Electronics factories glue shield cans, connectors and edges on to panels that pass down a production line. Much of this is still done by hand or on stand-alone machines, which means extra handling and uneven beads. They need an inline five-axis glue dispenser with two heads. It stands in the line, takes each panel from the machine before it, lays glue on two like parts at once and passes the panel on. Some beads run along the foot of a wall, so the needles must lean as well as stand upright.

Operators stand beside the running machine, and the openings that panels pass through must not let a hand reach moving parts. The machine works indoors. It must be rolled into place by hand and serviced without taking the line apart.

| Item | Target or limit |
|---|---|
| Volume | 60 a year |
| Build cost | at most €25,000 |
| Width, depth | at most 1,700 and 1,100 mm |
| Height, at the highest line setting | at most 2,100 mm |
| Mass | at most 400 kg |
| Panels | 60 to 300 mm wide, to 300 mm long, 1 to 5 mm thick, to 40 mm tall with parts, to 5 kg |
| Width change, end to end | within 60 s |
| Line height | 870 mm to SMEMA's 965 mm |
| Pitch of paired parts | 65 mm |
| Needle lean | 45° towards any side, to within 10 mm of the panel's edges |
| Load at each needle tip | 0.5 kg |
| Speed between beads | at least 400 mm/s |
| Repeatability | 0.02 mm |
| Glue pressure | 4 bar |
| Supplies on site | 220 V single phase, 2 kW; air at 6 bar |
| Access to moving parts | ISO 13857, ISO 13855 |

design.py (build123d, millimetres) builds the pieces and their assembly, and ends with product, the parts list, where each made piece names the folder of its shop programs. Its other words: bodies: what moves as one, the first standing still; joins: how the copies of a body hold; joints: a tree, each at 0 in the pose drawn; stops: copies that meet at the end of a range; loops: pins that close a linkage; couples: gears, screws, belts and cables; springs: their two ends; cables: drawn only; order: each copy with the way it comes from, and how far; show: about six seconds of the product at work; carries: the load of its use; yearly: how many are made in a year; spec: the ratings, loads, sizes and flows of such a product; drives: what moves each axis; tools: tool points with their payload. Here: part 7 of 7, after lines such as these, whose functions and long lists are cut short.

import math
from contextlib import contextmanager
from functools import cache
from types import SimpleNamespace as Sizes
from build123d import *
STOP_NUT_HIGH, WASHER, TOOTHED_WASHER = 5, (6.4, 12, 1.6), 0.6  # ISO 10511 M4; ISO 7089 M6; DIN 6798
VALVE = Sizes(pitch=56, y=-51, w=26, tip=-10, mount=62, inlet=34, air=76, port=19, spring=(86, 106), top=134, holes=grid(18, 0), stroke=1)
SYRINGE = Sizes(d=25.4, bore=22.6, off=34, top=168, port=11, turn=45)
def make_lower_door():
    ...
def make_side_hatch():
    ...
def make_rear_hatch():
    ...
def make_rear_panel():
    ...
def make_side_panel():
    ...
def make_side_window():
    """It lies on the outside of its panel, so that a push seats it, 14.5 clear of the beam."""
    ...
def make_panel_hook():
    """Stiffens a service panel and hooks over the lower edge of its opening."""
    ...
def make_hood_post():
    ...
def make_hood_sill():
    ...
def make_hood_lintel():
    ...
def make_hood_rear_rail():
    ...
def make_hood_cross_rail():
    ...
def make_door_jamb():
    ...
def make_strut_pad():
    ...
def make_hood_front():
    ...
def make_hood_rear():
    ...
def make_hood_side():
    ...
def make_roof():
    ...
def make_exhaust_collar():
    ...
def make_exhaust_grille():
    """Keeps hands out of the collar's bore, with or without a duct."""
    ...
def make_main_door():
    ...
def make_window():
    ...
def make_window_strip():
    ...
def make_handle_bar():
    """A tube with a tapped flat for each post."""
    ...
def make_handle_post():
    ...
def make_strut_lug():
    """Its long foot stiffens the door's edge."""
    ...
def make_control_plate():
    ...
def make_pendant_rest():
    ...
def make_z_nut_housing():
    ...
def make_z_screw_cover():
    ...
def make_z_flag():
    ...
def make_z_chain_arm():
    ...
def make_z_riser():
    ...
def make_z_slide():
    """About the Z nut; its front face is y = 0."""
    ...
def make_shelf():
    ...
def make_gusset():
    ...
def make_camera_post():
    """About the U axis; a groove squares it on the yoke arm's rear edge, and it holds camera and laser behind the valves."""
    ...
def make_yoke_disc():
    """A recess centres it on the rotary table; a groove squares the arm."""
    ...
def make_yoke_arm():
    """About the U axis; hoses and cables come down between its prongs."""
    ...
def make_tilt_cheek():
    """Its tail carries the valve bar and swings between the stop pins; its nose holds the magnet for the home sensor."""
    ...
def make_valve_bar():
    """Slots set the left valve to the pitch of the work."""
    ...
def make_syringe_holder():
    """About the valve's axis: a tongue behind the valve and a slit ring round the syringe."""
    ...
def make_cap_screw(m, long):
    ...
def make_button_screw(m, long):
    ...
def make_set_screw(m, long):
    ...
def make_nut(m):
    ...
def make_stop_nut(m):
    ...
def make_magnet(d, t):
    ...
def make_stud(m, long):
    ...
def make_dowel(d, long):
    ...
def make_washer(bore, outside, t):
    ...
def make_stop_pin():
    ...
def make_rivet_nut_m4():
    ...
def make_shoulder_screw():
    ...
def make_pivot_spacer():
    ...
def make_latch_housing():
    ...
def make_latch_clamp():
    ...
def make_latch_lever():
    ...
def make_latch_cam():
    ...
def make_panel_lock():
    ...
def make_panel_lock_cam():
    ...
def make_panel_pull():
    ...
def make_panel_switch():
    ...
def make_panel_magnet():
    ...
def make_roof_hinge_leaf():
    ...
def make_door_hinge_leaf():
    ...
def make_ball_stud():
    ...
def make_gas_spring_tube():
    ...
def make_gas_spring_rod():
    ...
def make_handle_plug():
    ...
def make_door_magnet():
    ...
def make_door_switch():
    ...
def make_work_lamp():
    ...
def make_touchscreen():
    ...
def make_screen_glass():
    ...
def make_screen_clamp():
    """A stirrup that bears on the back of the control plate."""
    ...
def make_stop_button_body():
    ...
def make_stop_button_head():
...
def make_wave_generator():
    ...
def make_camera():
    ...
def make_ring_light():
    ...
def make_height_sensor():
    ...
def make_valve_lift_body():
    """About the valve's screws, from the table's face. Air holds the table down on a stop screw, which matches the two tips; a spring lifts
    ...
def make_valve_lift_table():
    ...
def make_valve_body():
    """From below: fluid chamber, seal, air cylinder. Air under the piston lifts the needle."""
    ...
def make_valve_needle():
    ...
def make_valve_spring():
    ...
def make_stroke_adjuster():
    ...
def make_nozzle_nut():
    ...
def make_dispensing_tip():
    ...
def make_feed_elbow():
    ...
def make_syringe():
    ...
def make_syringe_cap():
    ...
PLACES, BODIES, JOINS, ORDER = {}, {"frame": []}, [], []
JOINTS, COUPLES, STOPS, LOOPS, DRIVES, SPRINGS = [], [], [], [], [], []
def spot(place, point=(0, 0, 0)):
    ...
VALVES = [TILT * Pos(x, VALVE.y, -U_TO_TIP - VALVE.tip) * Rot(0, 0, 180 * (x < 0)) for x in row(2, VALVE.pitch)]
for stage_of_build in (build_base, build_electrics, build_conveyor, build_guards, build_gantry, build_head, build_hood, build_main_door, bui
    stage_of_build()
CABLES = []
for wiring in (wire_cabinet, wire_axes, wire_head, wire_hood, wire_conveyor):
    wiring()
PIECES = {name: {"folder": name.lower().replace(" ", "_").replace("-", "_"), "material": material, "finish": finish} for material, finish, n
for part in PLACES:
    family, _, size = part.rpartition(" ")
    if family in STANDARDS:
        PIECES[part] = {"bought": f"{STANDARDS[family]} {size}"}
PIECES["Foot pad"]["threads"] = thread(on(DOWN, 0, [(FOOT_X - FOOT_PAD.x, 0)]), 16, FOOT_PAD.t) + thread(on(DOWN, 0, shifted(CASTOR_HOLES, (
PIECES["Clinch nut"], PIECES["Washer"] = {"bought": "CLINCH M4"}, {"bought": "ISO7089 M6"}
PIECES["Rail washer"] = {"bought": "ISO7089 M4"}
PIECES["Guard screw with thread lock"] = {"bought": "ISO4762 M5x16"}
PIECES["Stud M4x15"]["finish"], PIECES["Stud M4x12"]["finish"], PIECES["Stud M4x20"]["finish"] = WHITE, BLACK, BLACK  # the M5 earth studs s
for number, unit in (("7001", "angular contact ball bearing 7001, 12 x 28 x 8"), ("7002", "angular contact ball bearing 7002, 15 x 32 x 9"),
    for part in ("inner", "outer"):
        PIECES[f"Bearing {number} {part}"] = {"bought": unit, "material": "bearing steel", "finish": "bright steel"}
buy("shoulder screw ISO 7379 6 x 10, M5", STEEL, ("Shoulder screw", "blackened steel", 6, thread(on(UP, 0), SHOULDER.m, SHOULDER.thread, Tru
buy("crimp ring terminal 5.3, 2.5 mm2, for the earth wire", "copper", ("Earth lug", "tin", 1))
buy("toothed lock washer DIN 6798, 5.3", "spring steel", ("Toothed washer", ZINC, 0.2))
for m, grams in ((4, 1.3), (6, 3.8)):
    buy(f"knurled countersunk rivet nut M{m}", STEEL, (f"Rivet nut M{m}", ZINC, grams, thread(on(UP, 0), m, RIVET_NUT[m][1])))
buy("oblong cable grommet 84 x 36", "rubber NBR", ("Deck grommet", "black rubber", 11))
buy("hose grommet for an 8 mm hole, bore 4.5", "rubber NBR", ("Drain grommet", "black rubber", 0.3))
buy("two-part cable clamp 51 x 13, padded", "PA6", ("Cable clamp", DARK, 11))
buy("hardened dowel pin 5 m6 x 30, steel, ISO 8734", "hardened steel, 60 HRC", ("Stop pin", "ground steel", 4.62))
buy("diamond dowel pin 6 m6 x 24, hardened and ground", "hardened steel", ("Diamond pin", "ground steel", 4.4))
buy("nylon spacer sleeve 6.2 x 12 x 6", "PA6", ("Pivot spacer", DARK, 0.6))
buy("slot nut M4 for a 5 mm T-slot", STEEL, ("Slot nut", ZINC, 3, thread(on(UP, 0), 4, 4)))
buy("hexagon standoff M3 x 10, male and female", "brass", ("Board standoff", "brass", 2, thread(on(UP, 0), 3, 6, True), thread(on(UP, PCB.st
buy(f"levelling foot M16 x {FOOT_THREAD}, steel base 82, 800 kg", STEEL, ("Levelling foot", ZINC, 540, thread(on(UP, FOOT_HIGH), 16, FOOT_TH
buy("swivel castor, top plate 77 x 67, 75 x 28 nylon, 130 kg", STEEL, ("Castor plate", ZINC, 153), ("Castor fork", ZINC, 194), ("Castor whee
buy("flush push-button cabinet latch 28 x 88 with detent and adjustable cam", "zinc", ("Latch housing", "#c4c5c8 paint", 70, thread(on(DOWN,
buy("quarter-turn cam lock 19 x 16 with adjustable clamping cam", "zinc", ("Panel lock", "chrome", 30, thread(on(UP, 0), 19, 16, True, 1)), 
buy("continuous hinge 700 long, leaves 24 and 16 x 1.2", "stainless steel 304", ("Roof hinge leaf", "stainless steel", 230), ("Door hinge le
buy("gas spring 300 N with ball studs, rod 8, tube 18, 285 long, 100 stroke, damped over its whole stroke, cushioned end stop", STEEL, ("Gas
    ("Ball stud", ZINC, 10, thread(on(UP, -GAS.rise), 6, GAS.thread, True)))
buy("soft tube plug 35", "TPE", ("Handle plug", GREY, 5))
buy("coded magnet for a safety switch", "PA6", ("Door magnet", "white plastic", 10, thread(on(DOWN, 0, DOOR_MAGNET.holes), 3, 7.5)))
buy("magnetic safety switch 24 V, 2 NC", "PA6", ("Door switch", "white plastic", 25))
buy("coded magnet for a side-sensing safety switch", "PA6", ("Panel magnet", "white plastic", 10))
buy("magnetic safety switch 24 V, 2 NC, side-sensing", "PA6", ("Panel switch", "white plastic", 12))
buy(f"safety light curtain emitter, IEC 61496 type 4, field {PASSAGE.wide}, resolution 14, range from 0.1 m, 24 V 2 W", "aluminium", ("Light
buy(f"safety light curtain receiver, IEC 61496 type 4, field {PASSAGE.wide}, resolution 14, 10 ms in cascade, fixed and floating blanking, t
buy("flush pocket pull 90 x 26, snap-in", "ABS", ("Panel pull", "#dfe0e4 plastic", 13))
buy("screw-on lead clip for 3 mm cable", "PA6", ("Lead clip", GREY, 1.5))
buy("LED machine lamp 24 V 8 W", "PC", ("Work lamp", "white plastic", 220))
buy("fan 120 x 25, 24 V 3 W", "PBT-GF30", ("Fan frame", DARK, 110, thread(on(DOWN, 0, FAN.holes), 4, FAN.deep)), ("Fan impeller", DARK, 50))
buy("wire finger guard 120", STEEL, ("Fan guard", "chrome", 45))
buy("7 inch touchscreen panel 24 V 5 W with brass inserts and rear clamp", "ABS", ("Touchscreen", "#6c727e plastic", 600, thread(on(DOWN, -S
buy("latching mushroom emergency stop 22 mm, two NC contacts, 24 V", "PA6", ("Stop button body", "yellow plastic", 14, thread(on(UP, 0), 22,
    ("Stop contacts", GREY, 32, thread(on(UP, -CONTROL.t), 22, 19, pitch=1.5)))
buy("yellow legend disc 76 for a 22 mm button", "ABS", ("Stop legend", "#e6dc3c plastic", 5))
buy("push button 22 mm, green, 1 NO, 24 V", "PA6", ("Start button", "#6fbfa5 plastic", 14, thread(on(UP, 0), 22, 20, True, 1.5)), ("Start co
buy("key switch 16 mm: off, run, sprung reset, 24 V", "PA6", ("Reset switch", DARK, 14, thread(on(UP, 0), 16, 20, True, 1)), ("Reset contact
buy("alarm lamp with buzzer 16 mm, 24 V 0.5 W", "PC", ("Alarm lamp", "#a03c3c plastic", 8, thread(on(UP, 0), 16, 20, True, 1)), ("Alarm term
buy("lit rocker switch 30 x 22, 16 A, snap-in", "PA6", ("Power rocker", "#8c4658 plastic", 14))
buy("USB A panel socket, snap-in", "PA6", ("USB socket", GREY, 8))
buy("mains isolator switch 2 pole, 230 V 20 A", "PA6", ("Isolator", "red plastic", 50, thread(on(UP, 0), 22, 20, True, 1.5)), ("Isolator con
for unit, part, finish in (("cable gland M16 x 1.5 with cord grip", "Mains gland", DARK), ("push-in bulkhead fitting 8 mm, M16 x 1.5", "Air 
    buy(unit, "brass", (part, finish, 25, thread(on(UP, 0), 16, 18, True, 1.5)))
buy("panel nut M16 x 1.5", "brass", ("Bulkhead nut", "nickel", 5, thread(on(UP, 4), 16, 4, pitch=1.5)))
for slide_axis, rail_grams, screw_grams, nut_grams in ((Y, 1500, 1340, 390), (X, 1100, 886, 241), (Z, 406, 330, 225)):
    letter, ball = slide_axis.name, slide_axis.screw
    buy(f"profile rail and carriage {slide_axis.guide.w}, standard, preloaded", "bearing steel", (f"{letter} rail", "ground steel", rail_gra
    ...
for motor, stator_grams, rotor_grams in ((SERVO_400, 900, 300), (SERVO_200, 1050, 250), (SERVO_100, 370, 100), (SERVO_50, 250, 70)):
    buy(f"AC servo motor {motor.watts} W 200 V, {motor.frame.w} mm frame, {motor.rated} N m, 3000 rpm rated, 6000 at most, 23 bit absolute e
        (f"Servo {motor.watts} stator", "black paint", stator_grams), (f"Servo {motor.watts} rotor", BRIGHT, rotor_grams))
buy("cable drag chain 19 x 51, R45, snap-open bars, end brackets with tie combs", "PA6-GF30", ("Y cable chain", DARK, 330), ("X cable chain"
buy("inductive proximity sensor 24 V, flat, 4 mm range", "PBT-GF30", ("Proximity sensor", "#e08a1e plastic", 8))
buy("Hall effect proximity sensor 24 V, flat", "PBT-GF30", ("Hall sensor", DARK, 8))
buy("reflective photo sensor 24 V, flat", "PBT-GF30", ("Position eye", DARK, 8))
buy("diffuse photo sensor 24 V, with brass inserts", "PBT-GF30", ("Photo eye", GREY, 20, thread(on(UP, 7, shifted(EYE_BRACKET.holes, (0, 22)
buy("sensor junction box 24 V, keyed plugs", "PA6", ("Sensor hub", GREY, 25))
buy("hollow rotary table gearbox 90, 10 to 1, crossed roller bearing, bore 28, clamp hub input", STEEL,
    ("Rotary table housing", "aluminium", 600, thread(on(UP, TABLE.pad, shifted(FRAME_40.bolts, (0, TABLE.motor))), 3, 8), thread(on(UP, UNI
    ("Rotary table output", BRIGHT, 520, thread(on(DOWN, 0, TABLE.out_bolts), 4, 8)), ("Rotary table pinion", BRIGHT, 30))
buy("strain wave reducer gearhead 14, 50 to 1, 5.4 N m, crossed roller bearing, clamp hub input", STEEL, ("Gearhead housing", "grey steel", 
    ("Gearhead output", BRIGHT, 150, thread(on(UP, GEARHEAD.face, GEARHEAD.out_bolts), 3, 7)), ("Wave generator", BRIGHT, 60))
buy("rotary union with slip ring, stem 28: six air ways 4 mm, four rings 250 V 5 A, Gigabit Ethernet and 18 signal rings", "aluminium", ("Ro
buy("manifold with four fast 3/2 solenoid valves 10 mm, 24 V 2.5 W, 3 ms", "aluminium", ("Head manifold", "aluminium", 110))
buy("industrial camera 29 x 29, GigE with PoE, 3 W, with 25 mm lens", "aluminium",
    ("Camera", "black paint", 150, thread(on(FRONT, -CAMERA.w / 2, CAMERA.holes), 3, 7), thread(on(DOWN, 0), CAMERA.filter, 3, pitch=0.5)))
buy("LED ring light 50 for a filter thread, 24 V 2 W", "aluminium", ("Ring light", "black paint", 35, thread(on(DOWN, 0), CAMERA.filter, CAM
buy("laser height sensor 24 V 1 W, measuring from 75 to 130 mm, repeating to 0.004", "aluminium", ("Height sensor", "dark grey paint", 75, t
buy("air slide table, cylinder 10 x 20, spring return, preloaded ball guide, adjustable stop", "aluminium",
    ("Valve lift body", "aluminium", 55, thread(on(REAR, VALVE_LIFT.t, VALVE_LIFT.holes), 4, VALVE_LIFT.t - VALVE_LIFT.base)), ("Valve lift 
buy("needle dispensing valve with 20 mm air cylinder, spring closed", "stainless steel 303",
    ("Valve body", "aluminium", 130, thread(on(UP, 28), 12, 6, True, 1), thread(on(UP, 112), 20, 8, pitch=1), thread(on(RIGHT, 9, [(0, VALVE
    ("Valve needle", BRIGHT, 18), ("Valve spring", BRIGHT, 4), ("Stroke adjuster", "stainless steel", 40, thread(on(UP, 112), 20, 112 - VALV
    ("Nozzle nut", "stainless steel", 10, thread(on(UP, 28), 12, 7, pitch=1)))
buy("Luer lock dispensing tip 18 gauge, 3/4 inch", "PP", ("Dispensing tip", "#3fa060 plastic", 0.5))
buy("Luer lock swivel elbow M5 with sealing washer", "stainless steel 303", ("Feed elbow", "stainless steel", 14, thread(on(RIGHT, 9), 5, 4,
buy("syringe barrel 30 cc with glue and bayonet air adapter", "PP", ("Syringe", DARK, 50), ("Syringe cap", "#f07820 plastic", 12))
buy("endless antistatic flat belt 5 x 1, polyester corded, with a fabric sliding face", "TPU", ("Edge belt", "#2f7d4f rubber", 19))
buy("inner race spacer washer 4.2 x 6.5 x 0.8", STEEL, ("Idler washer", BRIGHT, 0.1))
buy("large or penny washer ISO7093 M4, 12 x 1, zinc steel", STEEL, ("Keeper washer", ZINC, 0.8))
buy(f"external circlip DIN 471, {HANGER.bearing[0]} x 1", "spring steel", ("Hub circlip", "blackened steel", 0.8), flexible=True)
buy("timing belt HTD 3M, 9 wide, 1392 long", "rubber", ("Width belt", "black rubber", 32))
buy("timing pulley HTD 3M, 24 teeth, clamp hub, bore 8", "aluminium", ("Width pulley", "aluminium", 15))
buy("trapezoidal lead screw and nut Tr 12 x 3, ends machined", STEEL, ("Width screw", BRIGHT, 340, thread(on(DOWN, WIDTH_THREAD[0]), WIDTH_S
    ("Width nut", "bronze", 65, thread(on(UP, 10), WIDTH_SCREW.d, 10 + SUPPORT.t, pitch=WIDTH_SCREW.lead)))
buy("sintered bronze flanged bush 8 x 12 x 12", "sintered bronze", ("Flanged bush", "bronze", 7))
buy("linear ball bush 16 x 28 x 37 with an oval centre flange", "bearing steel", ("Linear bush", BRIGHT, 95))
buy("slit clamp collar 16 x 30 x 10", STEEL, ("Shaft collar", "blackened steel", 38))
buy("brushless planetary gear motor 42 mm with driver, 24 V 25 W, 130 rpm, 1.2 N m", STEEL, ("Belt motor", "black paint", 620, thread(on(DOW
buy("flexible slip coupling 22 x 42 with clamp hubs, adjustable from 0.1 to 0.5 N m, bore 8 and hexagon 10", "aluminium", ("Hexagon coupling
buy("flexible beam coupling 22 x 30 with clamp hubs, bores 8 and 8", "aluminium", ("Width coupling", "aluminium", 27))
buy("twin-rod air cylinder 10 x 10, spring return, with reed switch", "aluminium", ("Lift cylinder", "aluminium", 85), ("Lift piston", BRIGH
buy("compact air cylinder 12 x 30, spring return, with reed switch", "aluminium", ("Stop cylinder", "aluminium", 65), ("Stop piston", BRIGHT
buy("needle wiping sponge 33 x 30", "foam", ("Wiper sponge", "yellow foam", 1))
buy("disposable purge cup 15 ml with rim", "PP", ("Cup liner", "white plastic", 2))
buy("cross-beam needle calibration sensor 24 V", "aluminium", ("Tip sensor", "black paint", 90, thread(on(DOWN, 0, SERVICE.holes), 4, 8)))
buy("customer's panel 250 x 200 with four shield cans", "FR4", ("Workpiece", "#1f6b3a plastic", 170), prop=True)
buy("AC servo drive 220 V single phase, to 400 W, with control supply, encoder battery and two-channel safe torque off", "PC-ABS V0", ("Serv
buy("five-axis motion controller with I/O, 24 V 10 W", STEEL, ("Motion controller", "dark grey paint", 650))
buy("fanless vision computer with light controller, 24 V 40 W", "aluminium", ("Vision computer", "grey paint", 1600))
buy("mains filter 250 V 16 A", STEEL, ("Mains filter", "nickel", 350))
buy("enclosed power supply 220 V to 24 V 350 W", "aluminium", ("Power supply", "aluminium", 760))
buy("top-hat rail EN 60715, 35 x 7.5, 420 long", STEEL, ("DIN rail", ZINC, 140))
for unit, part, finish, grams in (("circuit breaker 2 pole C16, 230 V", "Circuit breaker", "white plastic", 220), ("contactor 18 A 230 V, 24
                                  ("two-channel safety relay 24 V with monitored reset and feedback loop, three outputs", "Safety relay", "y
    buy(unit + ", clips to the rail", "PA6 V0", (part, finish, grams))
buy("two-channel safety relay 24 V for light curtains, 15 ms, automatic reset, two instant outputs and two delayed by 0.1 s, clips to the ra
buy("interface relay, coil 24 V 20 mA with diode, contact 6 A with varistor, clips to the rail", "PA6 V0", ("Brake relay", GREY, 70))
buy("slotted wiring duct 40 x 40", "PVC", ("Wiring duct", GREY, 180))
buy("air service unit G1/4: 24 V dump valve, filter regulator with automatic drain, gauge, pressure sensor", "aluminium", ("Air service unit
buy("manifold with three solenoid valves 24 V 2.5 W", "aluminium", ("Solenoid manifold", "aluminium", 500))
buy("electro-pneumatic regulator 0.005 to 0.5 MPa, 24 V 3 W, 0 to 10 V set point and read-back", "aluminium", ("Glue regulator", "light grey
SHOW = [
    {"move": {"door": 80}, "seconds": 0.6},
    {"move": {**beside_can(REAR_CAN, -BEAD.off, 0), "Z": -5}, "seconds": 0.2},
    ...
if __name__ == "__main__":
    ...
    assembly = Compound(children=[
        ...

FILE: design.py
        PLACES["Z ball nut"][0] * make_z_ball_nut(),  # Z ball nut-1
        PLACES["Z nut housing"][0] * make_z_nut_housing(),  # Z nut housing-1
        PLACES["Z coupling"][0] * make_z_coupling(),  # Z coupling-1
        PLACES["Servo 200 stator"][0] * make_servo_200_stator(),  # Servo 200 stator-1
        PLACES["Servo 200 rotor"][0] * make_servo_200_rotor(),  # Servo 200 rotor-1
        PLACES["Z screw cover"][0] * make_z_screw_cover(),  # Z screw cover-1
        *[place * make_z_riser() for place in PLACES["Z riser"]],  # Z riser
        PLACES["Shelf"][0] * make_shelf(),  # Shelf-1
        *[place * make_gusset() for place in PLACES["Gusset"]],  # Gusset
        *[place * make_hall_sensor() for place in PLACES["Hall sensor"]],  # Hall sensor
        PLACES["Z slide"][0] * make_z_slide(),  # Z slide-1
        PLACES["Z flag"][0] * make_z_flag(),  # Z flag-1
        PLACES["Z chain arm"][0] * make_z_chain_arm(),  # Z chain arm-1
        PLACES["Z cable chain"][0] * make_z_cable_chain(),  # Z cable chain-1
        PLACES["Rotary table housing"][0] * make_rotary_table_housing(),  # Rotary table housing-1
        PLACES["Rotary table output"][0] * make_rotary_table_output(),  # Rotary table output-1
        PLACES["Rotary table pinion"][0] * make_rotary_table_pinion(),  # Rotary table pinion-1
        PLACES["Head manifold"][0] * make_head_manifold(),  # Head manifold-1
        PLACES["Servo 100 stator"][0] * make_servo_100_stator(),  # Servo 100 stator-1
        PLACES["Servo 100 rotor"][0] * make_servo_100_rotor(),  # Servo 100 rotor-1
        PLACES["Yoke arm"][0] * make_yoke_arm(),  # Yoke arm-1
        *[place * make_stop_pin() for place in PLACES["Stop pin"]],  # Stop pin
        PLACES["Yoke disc"][0] * make_yoke_disc(),  # Yoke disc-1
        PLACES["Rotary union stator"][0] * make_rotary_union_stator(),  # Rotary union stator-1
        PLACES["Rotary union rotor"][0] * make_rotary_union_rotor(),  # Rotary union rotor-1
        PLACES["Gearhead housing"][0] * make_gearhead_housing(),  # Gearhead housing-1
        PLACES["Gearhead output"][0] * make_gearhead_output(),  # Gearhead output-1
        PLACES["Wave generator"][0] * make_wave_generator(),  # Wave generator-1
        PLACES["Servo 50 stator"][0] * make_servo_50_stator(),  # Servo 50 stator-1
        PLACES["Servo 50 rotor"][0] * make_servo_50_rotor(),  # Servo 50 rotor-1
        PLACES["Tilt cheek"][0] * make_tilt_cheek(),  # Tilt cheek-1
        PLACES["Valve bar"][0] * make_valve_bar(),  # Valve bar-1
        *[place * make_valve_lift_body() for place in PLACES["Valve lift body"]],  # Valve lift body
        *[place * make_valve_lift_table() for place in PLACES["Valve lift table"]],  # Valve lift table
        PLACES["Camera post"][0] * make_camera_post(),  # Camera post-1
        PLACES["Camera"][0] * make_camera(),  # Camera-1
        PLACES["Height sensor"][0] * make_height_sensor(),  # Height sensor-1
        PLACES["Ring light"][0] * make_ring_light(),  # Ring light-1
        *[place * make_syringe_holder() for place in PLACES["Syringe holder"]],  # Syringe holder
        *[place * make_valve_body() for place in PLACES["Valve body"]],  # Valve body
        *[place * make_nozzle_nut() for place in PLACES["Nozzle nut"]],  # Nozzle nut
        *[place * make_valve_needle() for place in PLACES["Valve needle"]],  # Valve needle
        *[place * make_valve_spring() for place in PLACES["Valve spring"]],  # Valve spring
        *[place * make_stroke_adjuster() for place in PLACES["Stroke adjuster"]],  # Stroke adjuster
        *[place * make_feed_elbow() for place in PLACES["Feed elbow"]],  # Feed elbow
        *[place * make_dispensing_tip() for place in PLACES["Dispensing tip"]],  # Dispensing tip
        *[place * make_syringe() for place in PLACES["Syringe"]],  # Syringe
        *[place * make_syringe_cap() for place in PLACES["Syringe cap"]],  # Syringe cap
        *[place * make_hood_post() for place in PLACES["Hood post"]],  # Hood post
        *[place * make_hood_sill() for place in PLACES["Hood sill"]],  # Hood sill
        PLACES["Hood lintel"][0] * make_hood_lintel(),  # Hood lintel-1
        PLACES["Hood rear rail"][0] * make_hood_rear_rail(),  # Hood rear rail-1
        *[place * make_hood_cross_rail() for place in PLACES["Hood cross rail"]],  # Hood cross rail
        *[place * make_door_jamb() for place in PLACES["Door jamb"]],  # Door jamb
        *[place * make_strut_pad() for place in PLACES["Strut pad"]],  # Strut pad
        *[place * make_rivet_nut_m4() for place in PLACES["Rivet nut M4"]],  # Rivet nut M4
        PLACES["Roof"][0] * make_roof(),  # Roof-1
        PLACES["Exhaust collar"][0] * make_exhaust_collar(),  # Exhaust collar-1
        PLACES["Exhaust grille"][0] * make_exhaust_grille(),  # Exhaust grille-1
        PLACES["Hood front"][0] * make_hood_front(),  # Hood front-1
        PLACES["Hood rear"][0] * make_hood_rear(),  # Hood rear-1
        *[place * make_hood_side() for place in PLACES["Hood side"]],  # Hood side
        PLACES["Work lamp"][0] * make_work_lamp(),  # Work lamp-1
        PLACES["Door switch"][0] * make_door_switch(),  # Door switch-1
        *[place * make_panel_switch() for place in PLACES["Panel switch"]],  # Panel switch
        PLACES["Pendant rest"][0] * make_pendant_rest(),  # Pendant rest-1
        PLACES["Control plate"][0] * make_control_plate(),  # Control plate-1
        PLACES["Touchscreen"][0] * make_touchscreen(),  # Touchscreen-1
        PLACES["Screen glass"][0] * make_screen_glass(),  # Screen glass-1
        PLACES["Screen clamp"][0] * make_screen_clamp(),  # Screen clamp-1
        PLACES["Stop legend"][0] * make_stop_legend(),  # Stop legend-1
        PLACES["Stop button body"][0] * make_stop_button_body(),  # Stop button body-1
        PLACES["Stop button head"][0] * make_stop_button_head(),  # Stop button head-1
        PLACES["Stop contacts"][0] * make_stop_contacts(),  # Stop contacts-1
        PLACES["Start button"][0] * make_start_button(),  # Start button-1
        PLACES["Start contacts"][0] * make_start_contacts(),  # Start contacts-1
        PLACES["Reset switch"][0] * make_reset_switch(),  # Reset switch-1
        PLACES["Reset contacts"][0] * make_reset_contacts(),  # Reset contacts-1
        PLACES["Alarm lamp"][0] * make_alarm_lamp(),  # Alarm lamp-1
        PLACES["Alarm terminals"][0] * make_alarm_terminals(),  # Alarm terminals-1
        PLACES["Power rocker"][0] * make_power_rocker(),  # Power rocker-1
        PLACES["USB socket"][0] * make_usb_socket(),  # USB socket-1
        *[place * make_washer(*WASHER) for place in PLACES["Washer"]],  # Washer
        PLACES["Main door"][0] * make_main_door(),  # Main door-1
        *[place * make_strut_lug() for place in PLACES["Strut lug"]],  # Strut lug
        PLACES["Window"][0] * make_window(),  # Window-1
        *[place * make_window_strip() for place in PLACES["Window strip"]],  # Window strip
        *[place * make_handle_post() for place in PLACES["Handle post"]],  # Handle post
        PLACES["Handle bar"][0] * make_handle_bar(),  # Handle bar-1
        *[place * make_handle_plug() for place in PLACES["Handle plug"]],  # Handle plug
        PLACES["Door magnet"][0] * make_door_magnet(),  # Door magnet-1
        PLACES["Roof hinge leaf"][0] * make_roof_hinge_leaf(),  # Roof hinge leaf-1
        PLACES["Door hinge leaf"][0] * make_door_hinge_leaf(),  # Door hinge leaf-1
        *[place * make_ball_stud() for place in PLACES["Ball stud"]],  # Ball stud
        *[place * make_gas_spring_tube() for place in PLACES["Gas spring tube"]],  # Gas spring tube
        *[place * make_gas_spring_rod() for place in PLACES["Gas spring rod"]],  # Gas spring rod
        *[place * make_pivot_spacer() for place in PLACES["Pivot spacer"]],  # Pivot spacer
        *[place * make_lower_door() for place in PLACES["Lower door"]],  # Lower door
        *[place * make_latch_housing() for place in PLACES["Latch housing"]],  # Latch housing
        *[place * make_latch_lever() for place in PLACES["Latch lever"]],  # Latch lever
        *[place * make_latch_clamp() for place in PLACES["Latch clamp"]],  # Latch clamp
        *[place * make_shoulder_screw() for place in PLACES["Shoulder screw"]],  # Shoulder screw
        *[place * make_latch_cam() for place in PLACES["Latch cam"]],  # Latch cam
        *[place * make_side_hatch() for place in PLACES["Side hatch"]],  # Side hatch
        *[place * make_panel_hook() for place in PLACES["Panel hook"]],  # Panel hook
        *[place * make_panel_pull() for place in PLACES["Panel pull"]],  # Panel pull
        *[place * make_panel_lock() for place in PLACES["Panel lock"]],  # Panel lock
        *[place * make_panel_lock_cam() for place in PLACES["Panel lock cam"]],  # Panel lock cam
        *[place * make_side_panel() for place in PLACES["Side panel"]],  # Side panel
        *[place * make_panel_magnet() for place in PLACES["Panel magnet"]],  # Panel magnet
        *[place * make_side_window() for place in PLACES["Side window"]],  # Side window
        PLACES["Rear hatch"][0] * make_rear_hatch(),  # Rear hatch-1
        PLACES["Rear panel"][0] * make_rear_panel(),  # Rear panel-1
        *[place * make_cap_screw(8, 12) for place in PLACES["Cap screw M8x12"]],  # Cap screw M8x12
        *[place * make_nut(16) for place in PLACES["Nut M16"]],  # Nut M16
        *[place * make_button_screw(4, 10) for place in PLACES["Button screw M4x10"]],  # Button screw M4x10
        *[place * make_cap_screw(5, 8) for place in PLACES["Cap screw M5x8"]],  # Cap screw M5x8
        *[place * make_cap_screw(4, 8) for place in PLACES["Cap screw M4x8"]],  # Cap screw M4x8
        *[place * make_button_screw(4, 6) for place in PLACES["Button screw M4x6"]],  # Button screw M4x6
        *[place * make_button_screw(3, 6) for place in PLACES["Button screw M3x6"]],  # Button screw M3x6
        *[place * make_cap_screw(5, 10) for place in PLACES["Cap screw M5x10"]],  # Cap screw M5x10
        *[place * make_cap_screw(8, 16) for place in PLACES["Cap screw M8x16"]],  # Cap screw M8x16
        *[place * make_dowel(6, 24) for place in PLACES["Dowel 6x24"]],  # Dowel 6x24
        *[place * make_cap_screw(8, 35) for place in PLACES["Cap screw M8x35"]],  # Cap screw M8x35
        *[place * make_cap_screw(3, 8) for place in PLACES["Cap screw M3x8"]],  # Cap screw M3x8
        *[place * make_cap_screw(4, 16) for place in PLACES["Cap screw M4x16"]],  # Cap screw M4x16
        *[place * make_set_screw(5, 12) for place in PLACES["Set screw M5x12"]],  # Set screw M5x12
        *[place * make_cap_screw(5, 25) for place in PLACES["Cap screw M5x25"]],  # Cap screw M5x25
        *[place * make_cap_screw(5, 16) for place in PLACES["Cap screw M5x16"]],  # Cap screw M5x16
        *[place * make_cap_screw(3, 40) for place in PLACES["Cap screw M3x40"]],  # Cap screw M3x40
        *[place * make_cap_screw(4, 20) for place in PLACES["Cap screw M4x20"]],  # Cap screw M4x20
        *[place * make_cap_screw(4, 22) for place in PLACES["Cap screw M4x22"]],  # Cap screw M4x22
        *[place * make_cap_screw(4, 25) for place in PLACES["Cap screw M4x25"]],  # Cap screw M4x25
        *[place * make_button_screw(4, 8) for place in PLACES["Button screw M4x8"]],  # Button screw M4x8
        *[place * make_button_screw(4, 12) for place in PLACES["Button screw M4x12"]],  # Button screw M4x12
        *[place * make_stop_nut(4) for place in PLACES["Stop nut M4"]],  # Stop nut M4
        *[place * make_cap_screw(5, 20) for place in PLACES["Cap screw M5x20"]],  # Cap screw M5x20
        *[place * make_dowel(5, 12) for place in PLACES["Dowel 5x12"]],  # Dowel 5x12
        *[place * make_cap_screw(6, 20) for place in PLACES["Cap screw M6x20"]],  # Cap screw M6x20
        *[place * make_cap_screw(3, 10) for place in PLACES["Cap screw M3x10"]],  # Cap screw M3x10
        *[place * make_cap_screw(5, 45) for place in PLACES["Cap screw M5x45"]],  # Cap screw M5x45
        *[place * make_cap_screw(4, 10) for place in PLACES["Cap screw M4x10"]],  # Cap screw M4x10
        *[place * make_cap_screw(6, 30) for place in PLACES["Cap screw M6x30"]],  # Cap screw M6x30
        *[place * make_cap_screw(5, 35) for place in PLACES["Cap screw M5x35"]],  # Cap screw M5x35
        *[place * make_cap_screw(5, 12) for place in PLACES["Cap screw M5x12"]],  # Cap screw M5x12
        *[place * make_cap_screw(4, 12) for place in PLACES["Cap screw M4x12"]],  # Cap screw M4x12
        *[place * make_button_screw(3, 8) for place in PLACES["Button screw M3x8"]],  # Button screw M3x8
        *[place * make_cap_screw(4, 40) for place in PLACES["Cap screw M4x40"]],  # Cap screw M4x40
        *[place * make_cap_screw(4, 45) for place in PLACES["Cap screw M4x45"]],  # Cap screw M4x45
        *[place * make_cap_screw(3, 12) for place in PLACES["Cap screw M3x12"]],  # Cap screw M3x12
        *[place * make_magnet(4, 3) for place in PLACES["Magnet 4x3"]],  # Magnet 4x3
        PLACES["Set screw M4x10"][0] * make_set_screw(4, 10),  # Set screw M4x10-1
        *[place * make_cap_screw(3, 16) for place in PLACES["Cap screw M3x16"]],  # Cap screw M3x16
        *[place * make_stud(4, 12) for place in PLACES["Stud M4x12"]],  # Stud M4x12
        *[place * make_nut(4) for place in PLACES["Nut M4"]],  # Nut M4
        *[place * make_stud(4, 20) for place in PLACES["Stud M4x20"]],  # Stud M4x20
        *[place * make_stud(4, 15) for place in PLACES["Stud M4x15"]],  # Stud M4x15
        *[place * make_stud(5, 12) for place in PLACES["Stud M5x12"]],  # Stud M5x12
        *[place * make_nut(5) for place in PLACES["Nut M5"]],  # Nut M5
        *[place * make_cap_screw(6, 16) for place in PLACES["Cap screw M6x16"]],  # Cap screw M6x16
        *[place * make_nut(6) for place in PLACES["Nut M6"]],  # Nut M6
    ])

product = {
    "name": "Inline five-axis dual-head glue dispenser",
    "yearly": 60,
    "pieces": PIECES,
    "bodies": BODIES,
    "joins": JOINS,
    "joints": JOINTS,
    "stops": STOPS,
    "loops": LOOPS,
    "couples": COUPLES,
    "springs": SPRINGS,
    "drives": DRIVES,
    "tools": [{"on": f"Dispensing tip-{k + 1}", "at": spot(valve, (0, 0, VALVE.tip)), "payload_kg": 0.5} for k, valve in enumerate(VALVES)],
    # 220 V AC, 10 A, in 2.5 mm2 throughout: gland > isolator > C16 breaker > filter > two contactors 18 A in series > terminal row; from there a 6 A fuse and 0.75 mm2 to each of five servo drives.
    # Ahead of the contactors: filter > 2.5 mm2 > terminal row > 4 A fuse > 24 V supply, and 2 A fuse > the drives' control supply, so a stop leaves bus and absolute encoders alive and nothing homes again.
    # 24 V DC, 14.6 A: power supply > fused terminal row > controller with screen, lamps, regulators and sensors 1.6 A, computer 1.7 A, two fans 0.25 A, safety relay and its outputs 4.1 A, light curtains and their relay 0.6 A.
    # Earth: the cord's third core > a lug of its own on the frame; a second lug > terminal row > drives, and a wire each to hood, deck and both lower doors; the main door and the lift-off covers carry no electrics and hide only sheathed cable.
    # Drives 1 to 5: Y 400 W, X 400 W, Z 200 W, R 100 W, U 50 W; each has an orange power cable (4 x 0.75 mm2, 8.5 A peak; U 0.3 mm2) and a green encoder cable.
    # Drive 3's brake output works the brake relay; its contact and one of the curtain relay lie between the safety relay's output 3 and the 24 V brake pair in Z's cable, so any one applies the brake.
    # The blue bus runs from the controller from drive to drive, and to the computer, which has the camera (PoE) and the USB socket.
    # The slip ring on R passes U's power and encoder, the camera, and U home, height sensor and ring light; no line is twisted.
    # Controller inputs, by grey multicores from four hubs: limit, home, limit of Y, X and Z; R and U home, height sensor and ring light at the head's hub.
    # Controller, by a lead each: start, rocker, alarm, screen, lamp, tip sensor, three cylinder switches, width home, belt and width motors (own drivers), two SMEMA sockets, supply air pressure, two glue regulators.
    # Emergency stop, door switch, two side panel switches and key switch > two-channel safety relay; nothing bridges them, and it resets only if both contactors' mirror contacts have closed.
    # Its outputs 1 and 2: one contactor coil and one channel of every drive's safe torque off each. Output 3: Z brake 0.4 A, solenoid board 0.9 A, belt and width motors 2.2 A. At a stop the brake closes, the air is dumped, the valves spring shut and lift.
    # Both tunnels' light curtains, a multicore to each emitter and receiver, in cascade > curtain relay. At once it quick-stops all five drives and cuts Z brake, width motor and the air valves of clamps, stop and lifts; 0.1 s later it opens both channels of safe torque off.
    # Only the two rails with their posts are blanked, and nothing is muted: passing work holds the gantry still as a hand does, while the belts run on. After a break outside a transfer the controller waits for the start button.
    # Solenoid board: four valves on the Z slide (two needles, two lifts), 0.5 m of hose from their cylinders; three in the base (stop, clamps, glue air); the dump valve. Stop, clamps and lifts are fed through the curtain relay, the others by the safety relay alone.
    # Air, 6 bar: inlet > service unit > both manifolds > blue hoses. Each syringe has a regulator that is set and read at the touchscreen.
    "cables": CABLES,
    "order": ORDER,
    "show": SHOW,
    "carries": [{"on": ["Front conveyor rail-1", "Rear conveyor rail-1"], "newtons": 50}],
    "spec": {"size": [1500, 1000, 1800], "grams": 350000, "volts": 220, "watts": 2000,
             "flows": [{"of": "glue", "bar": 4, "in": spot(valve, (SYRINGE.off, 0, 60)), "out": spot(valve, (0, 0, 15)), "open": {f"needle {k + 1}": VALVE.stroke}, "shut": {f"needle {k + 1}": 0}}
                       for k, valve in enumerate(VALVES)]},
}
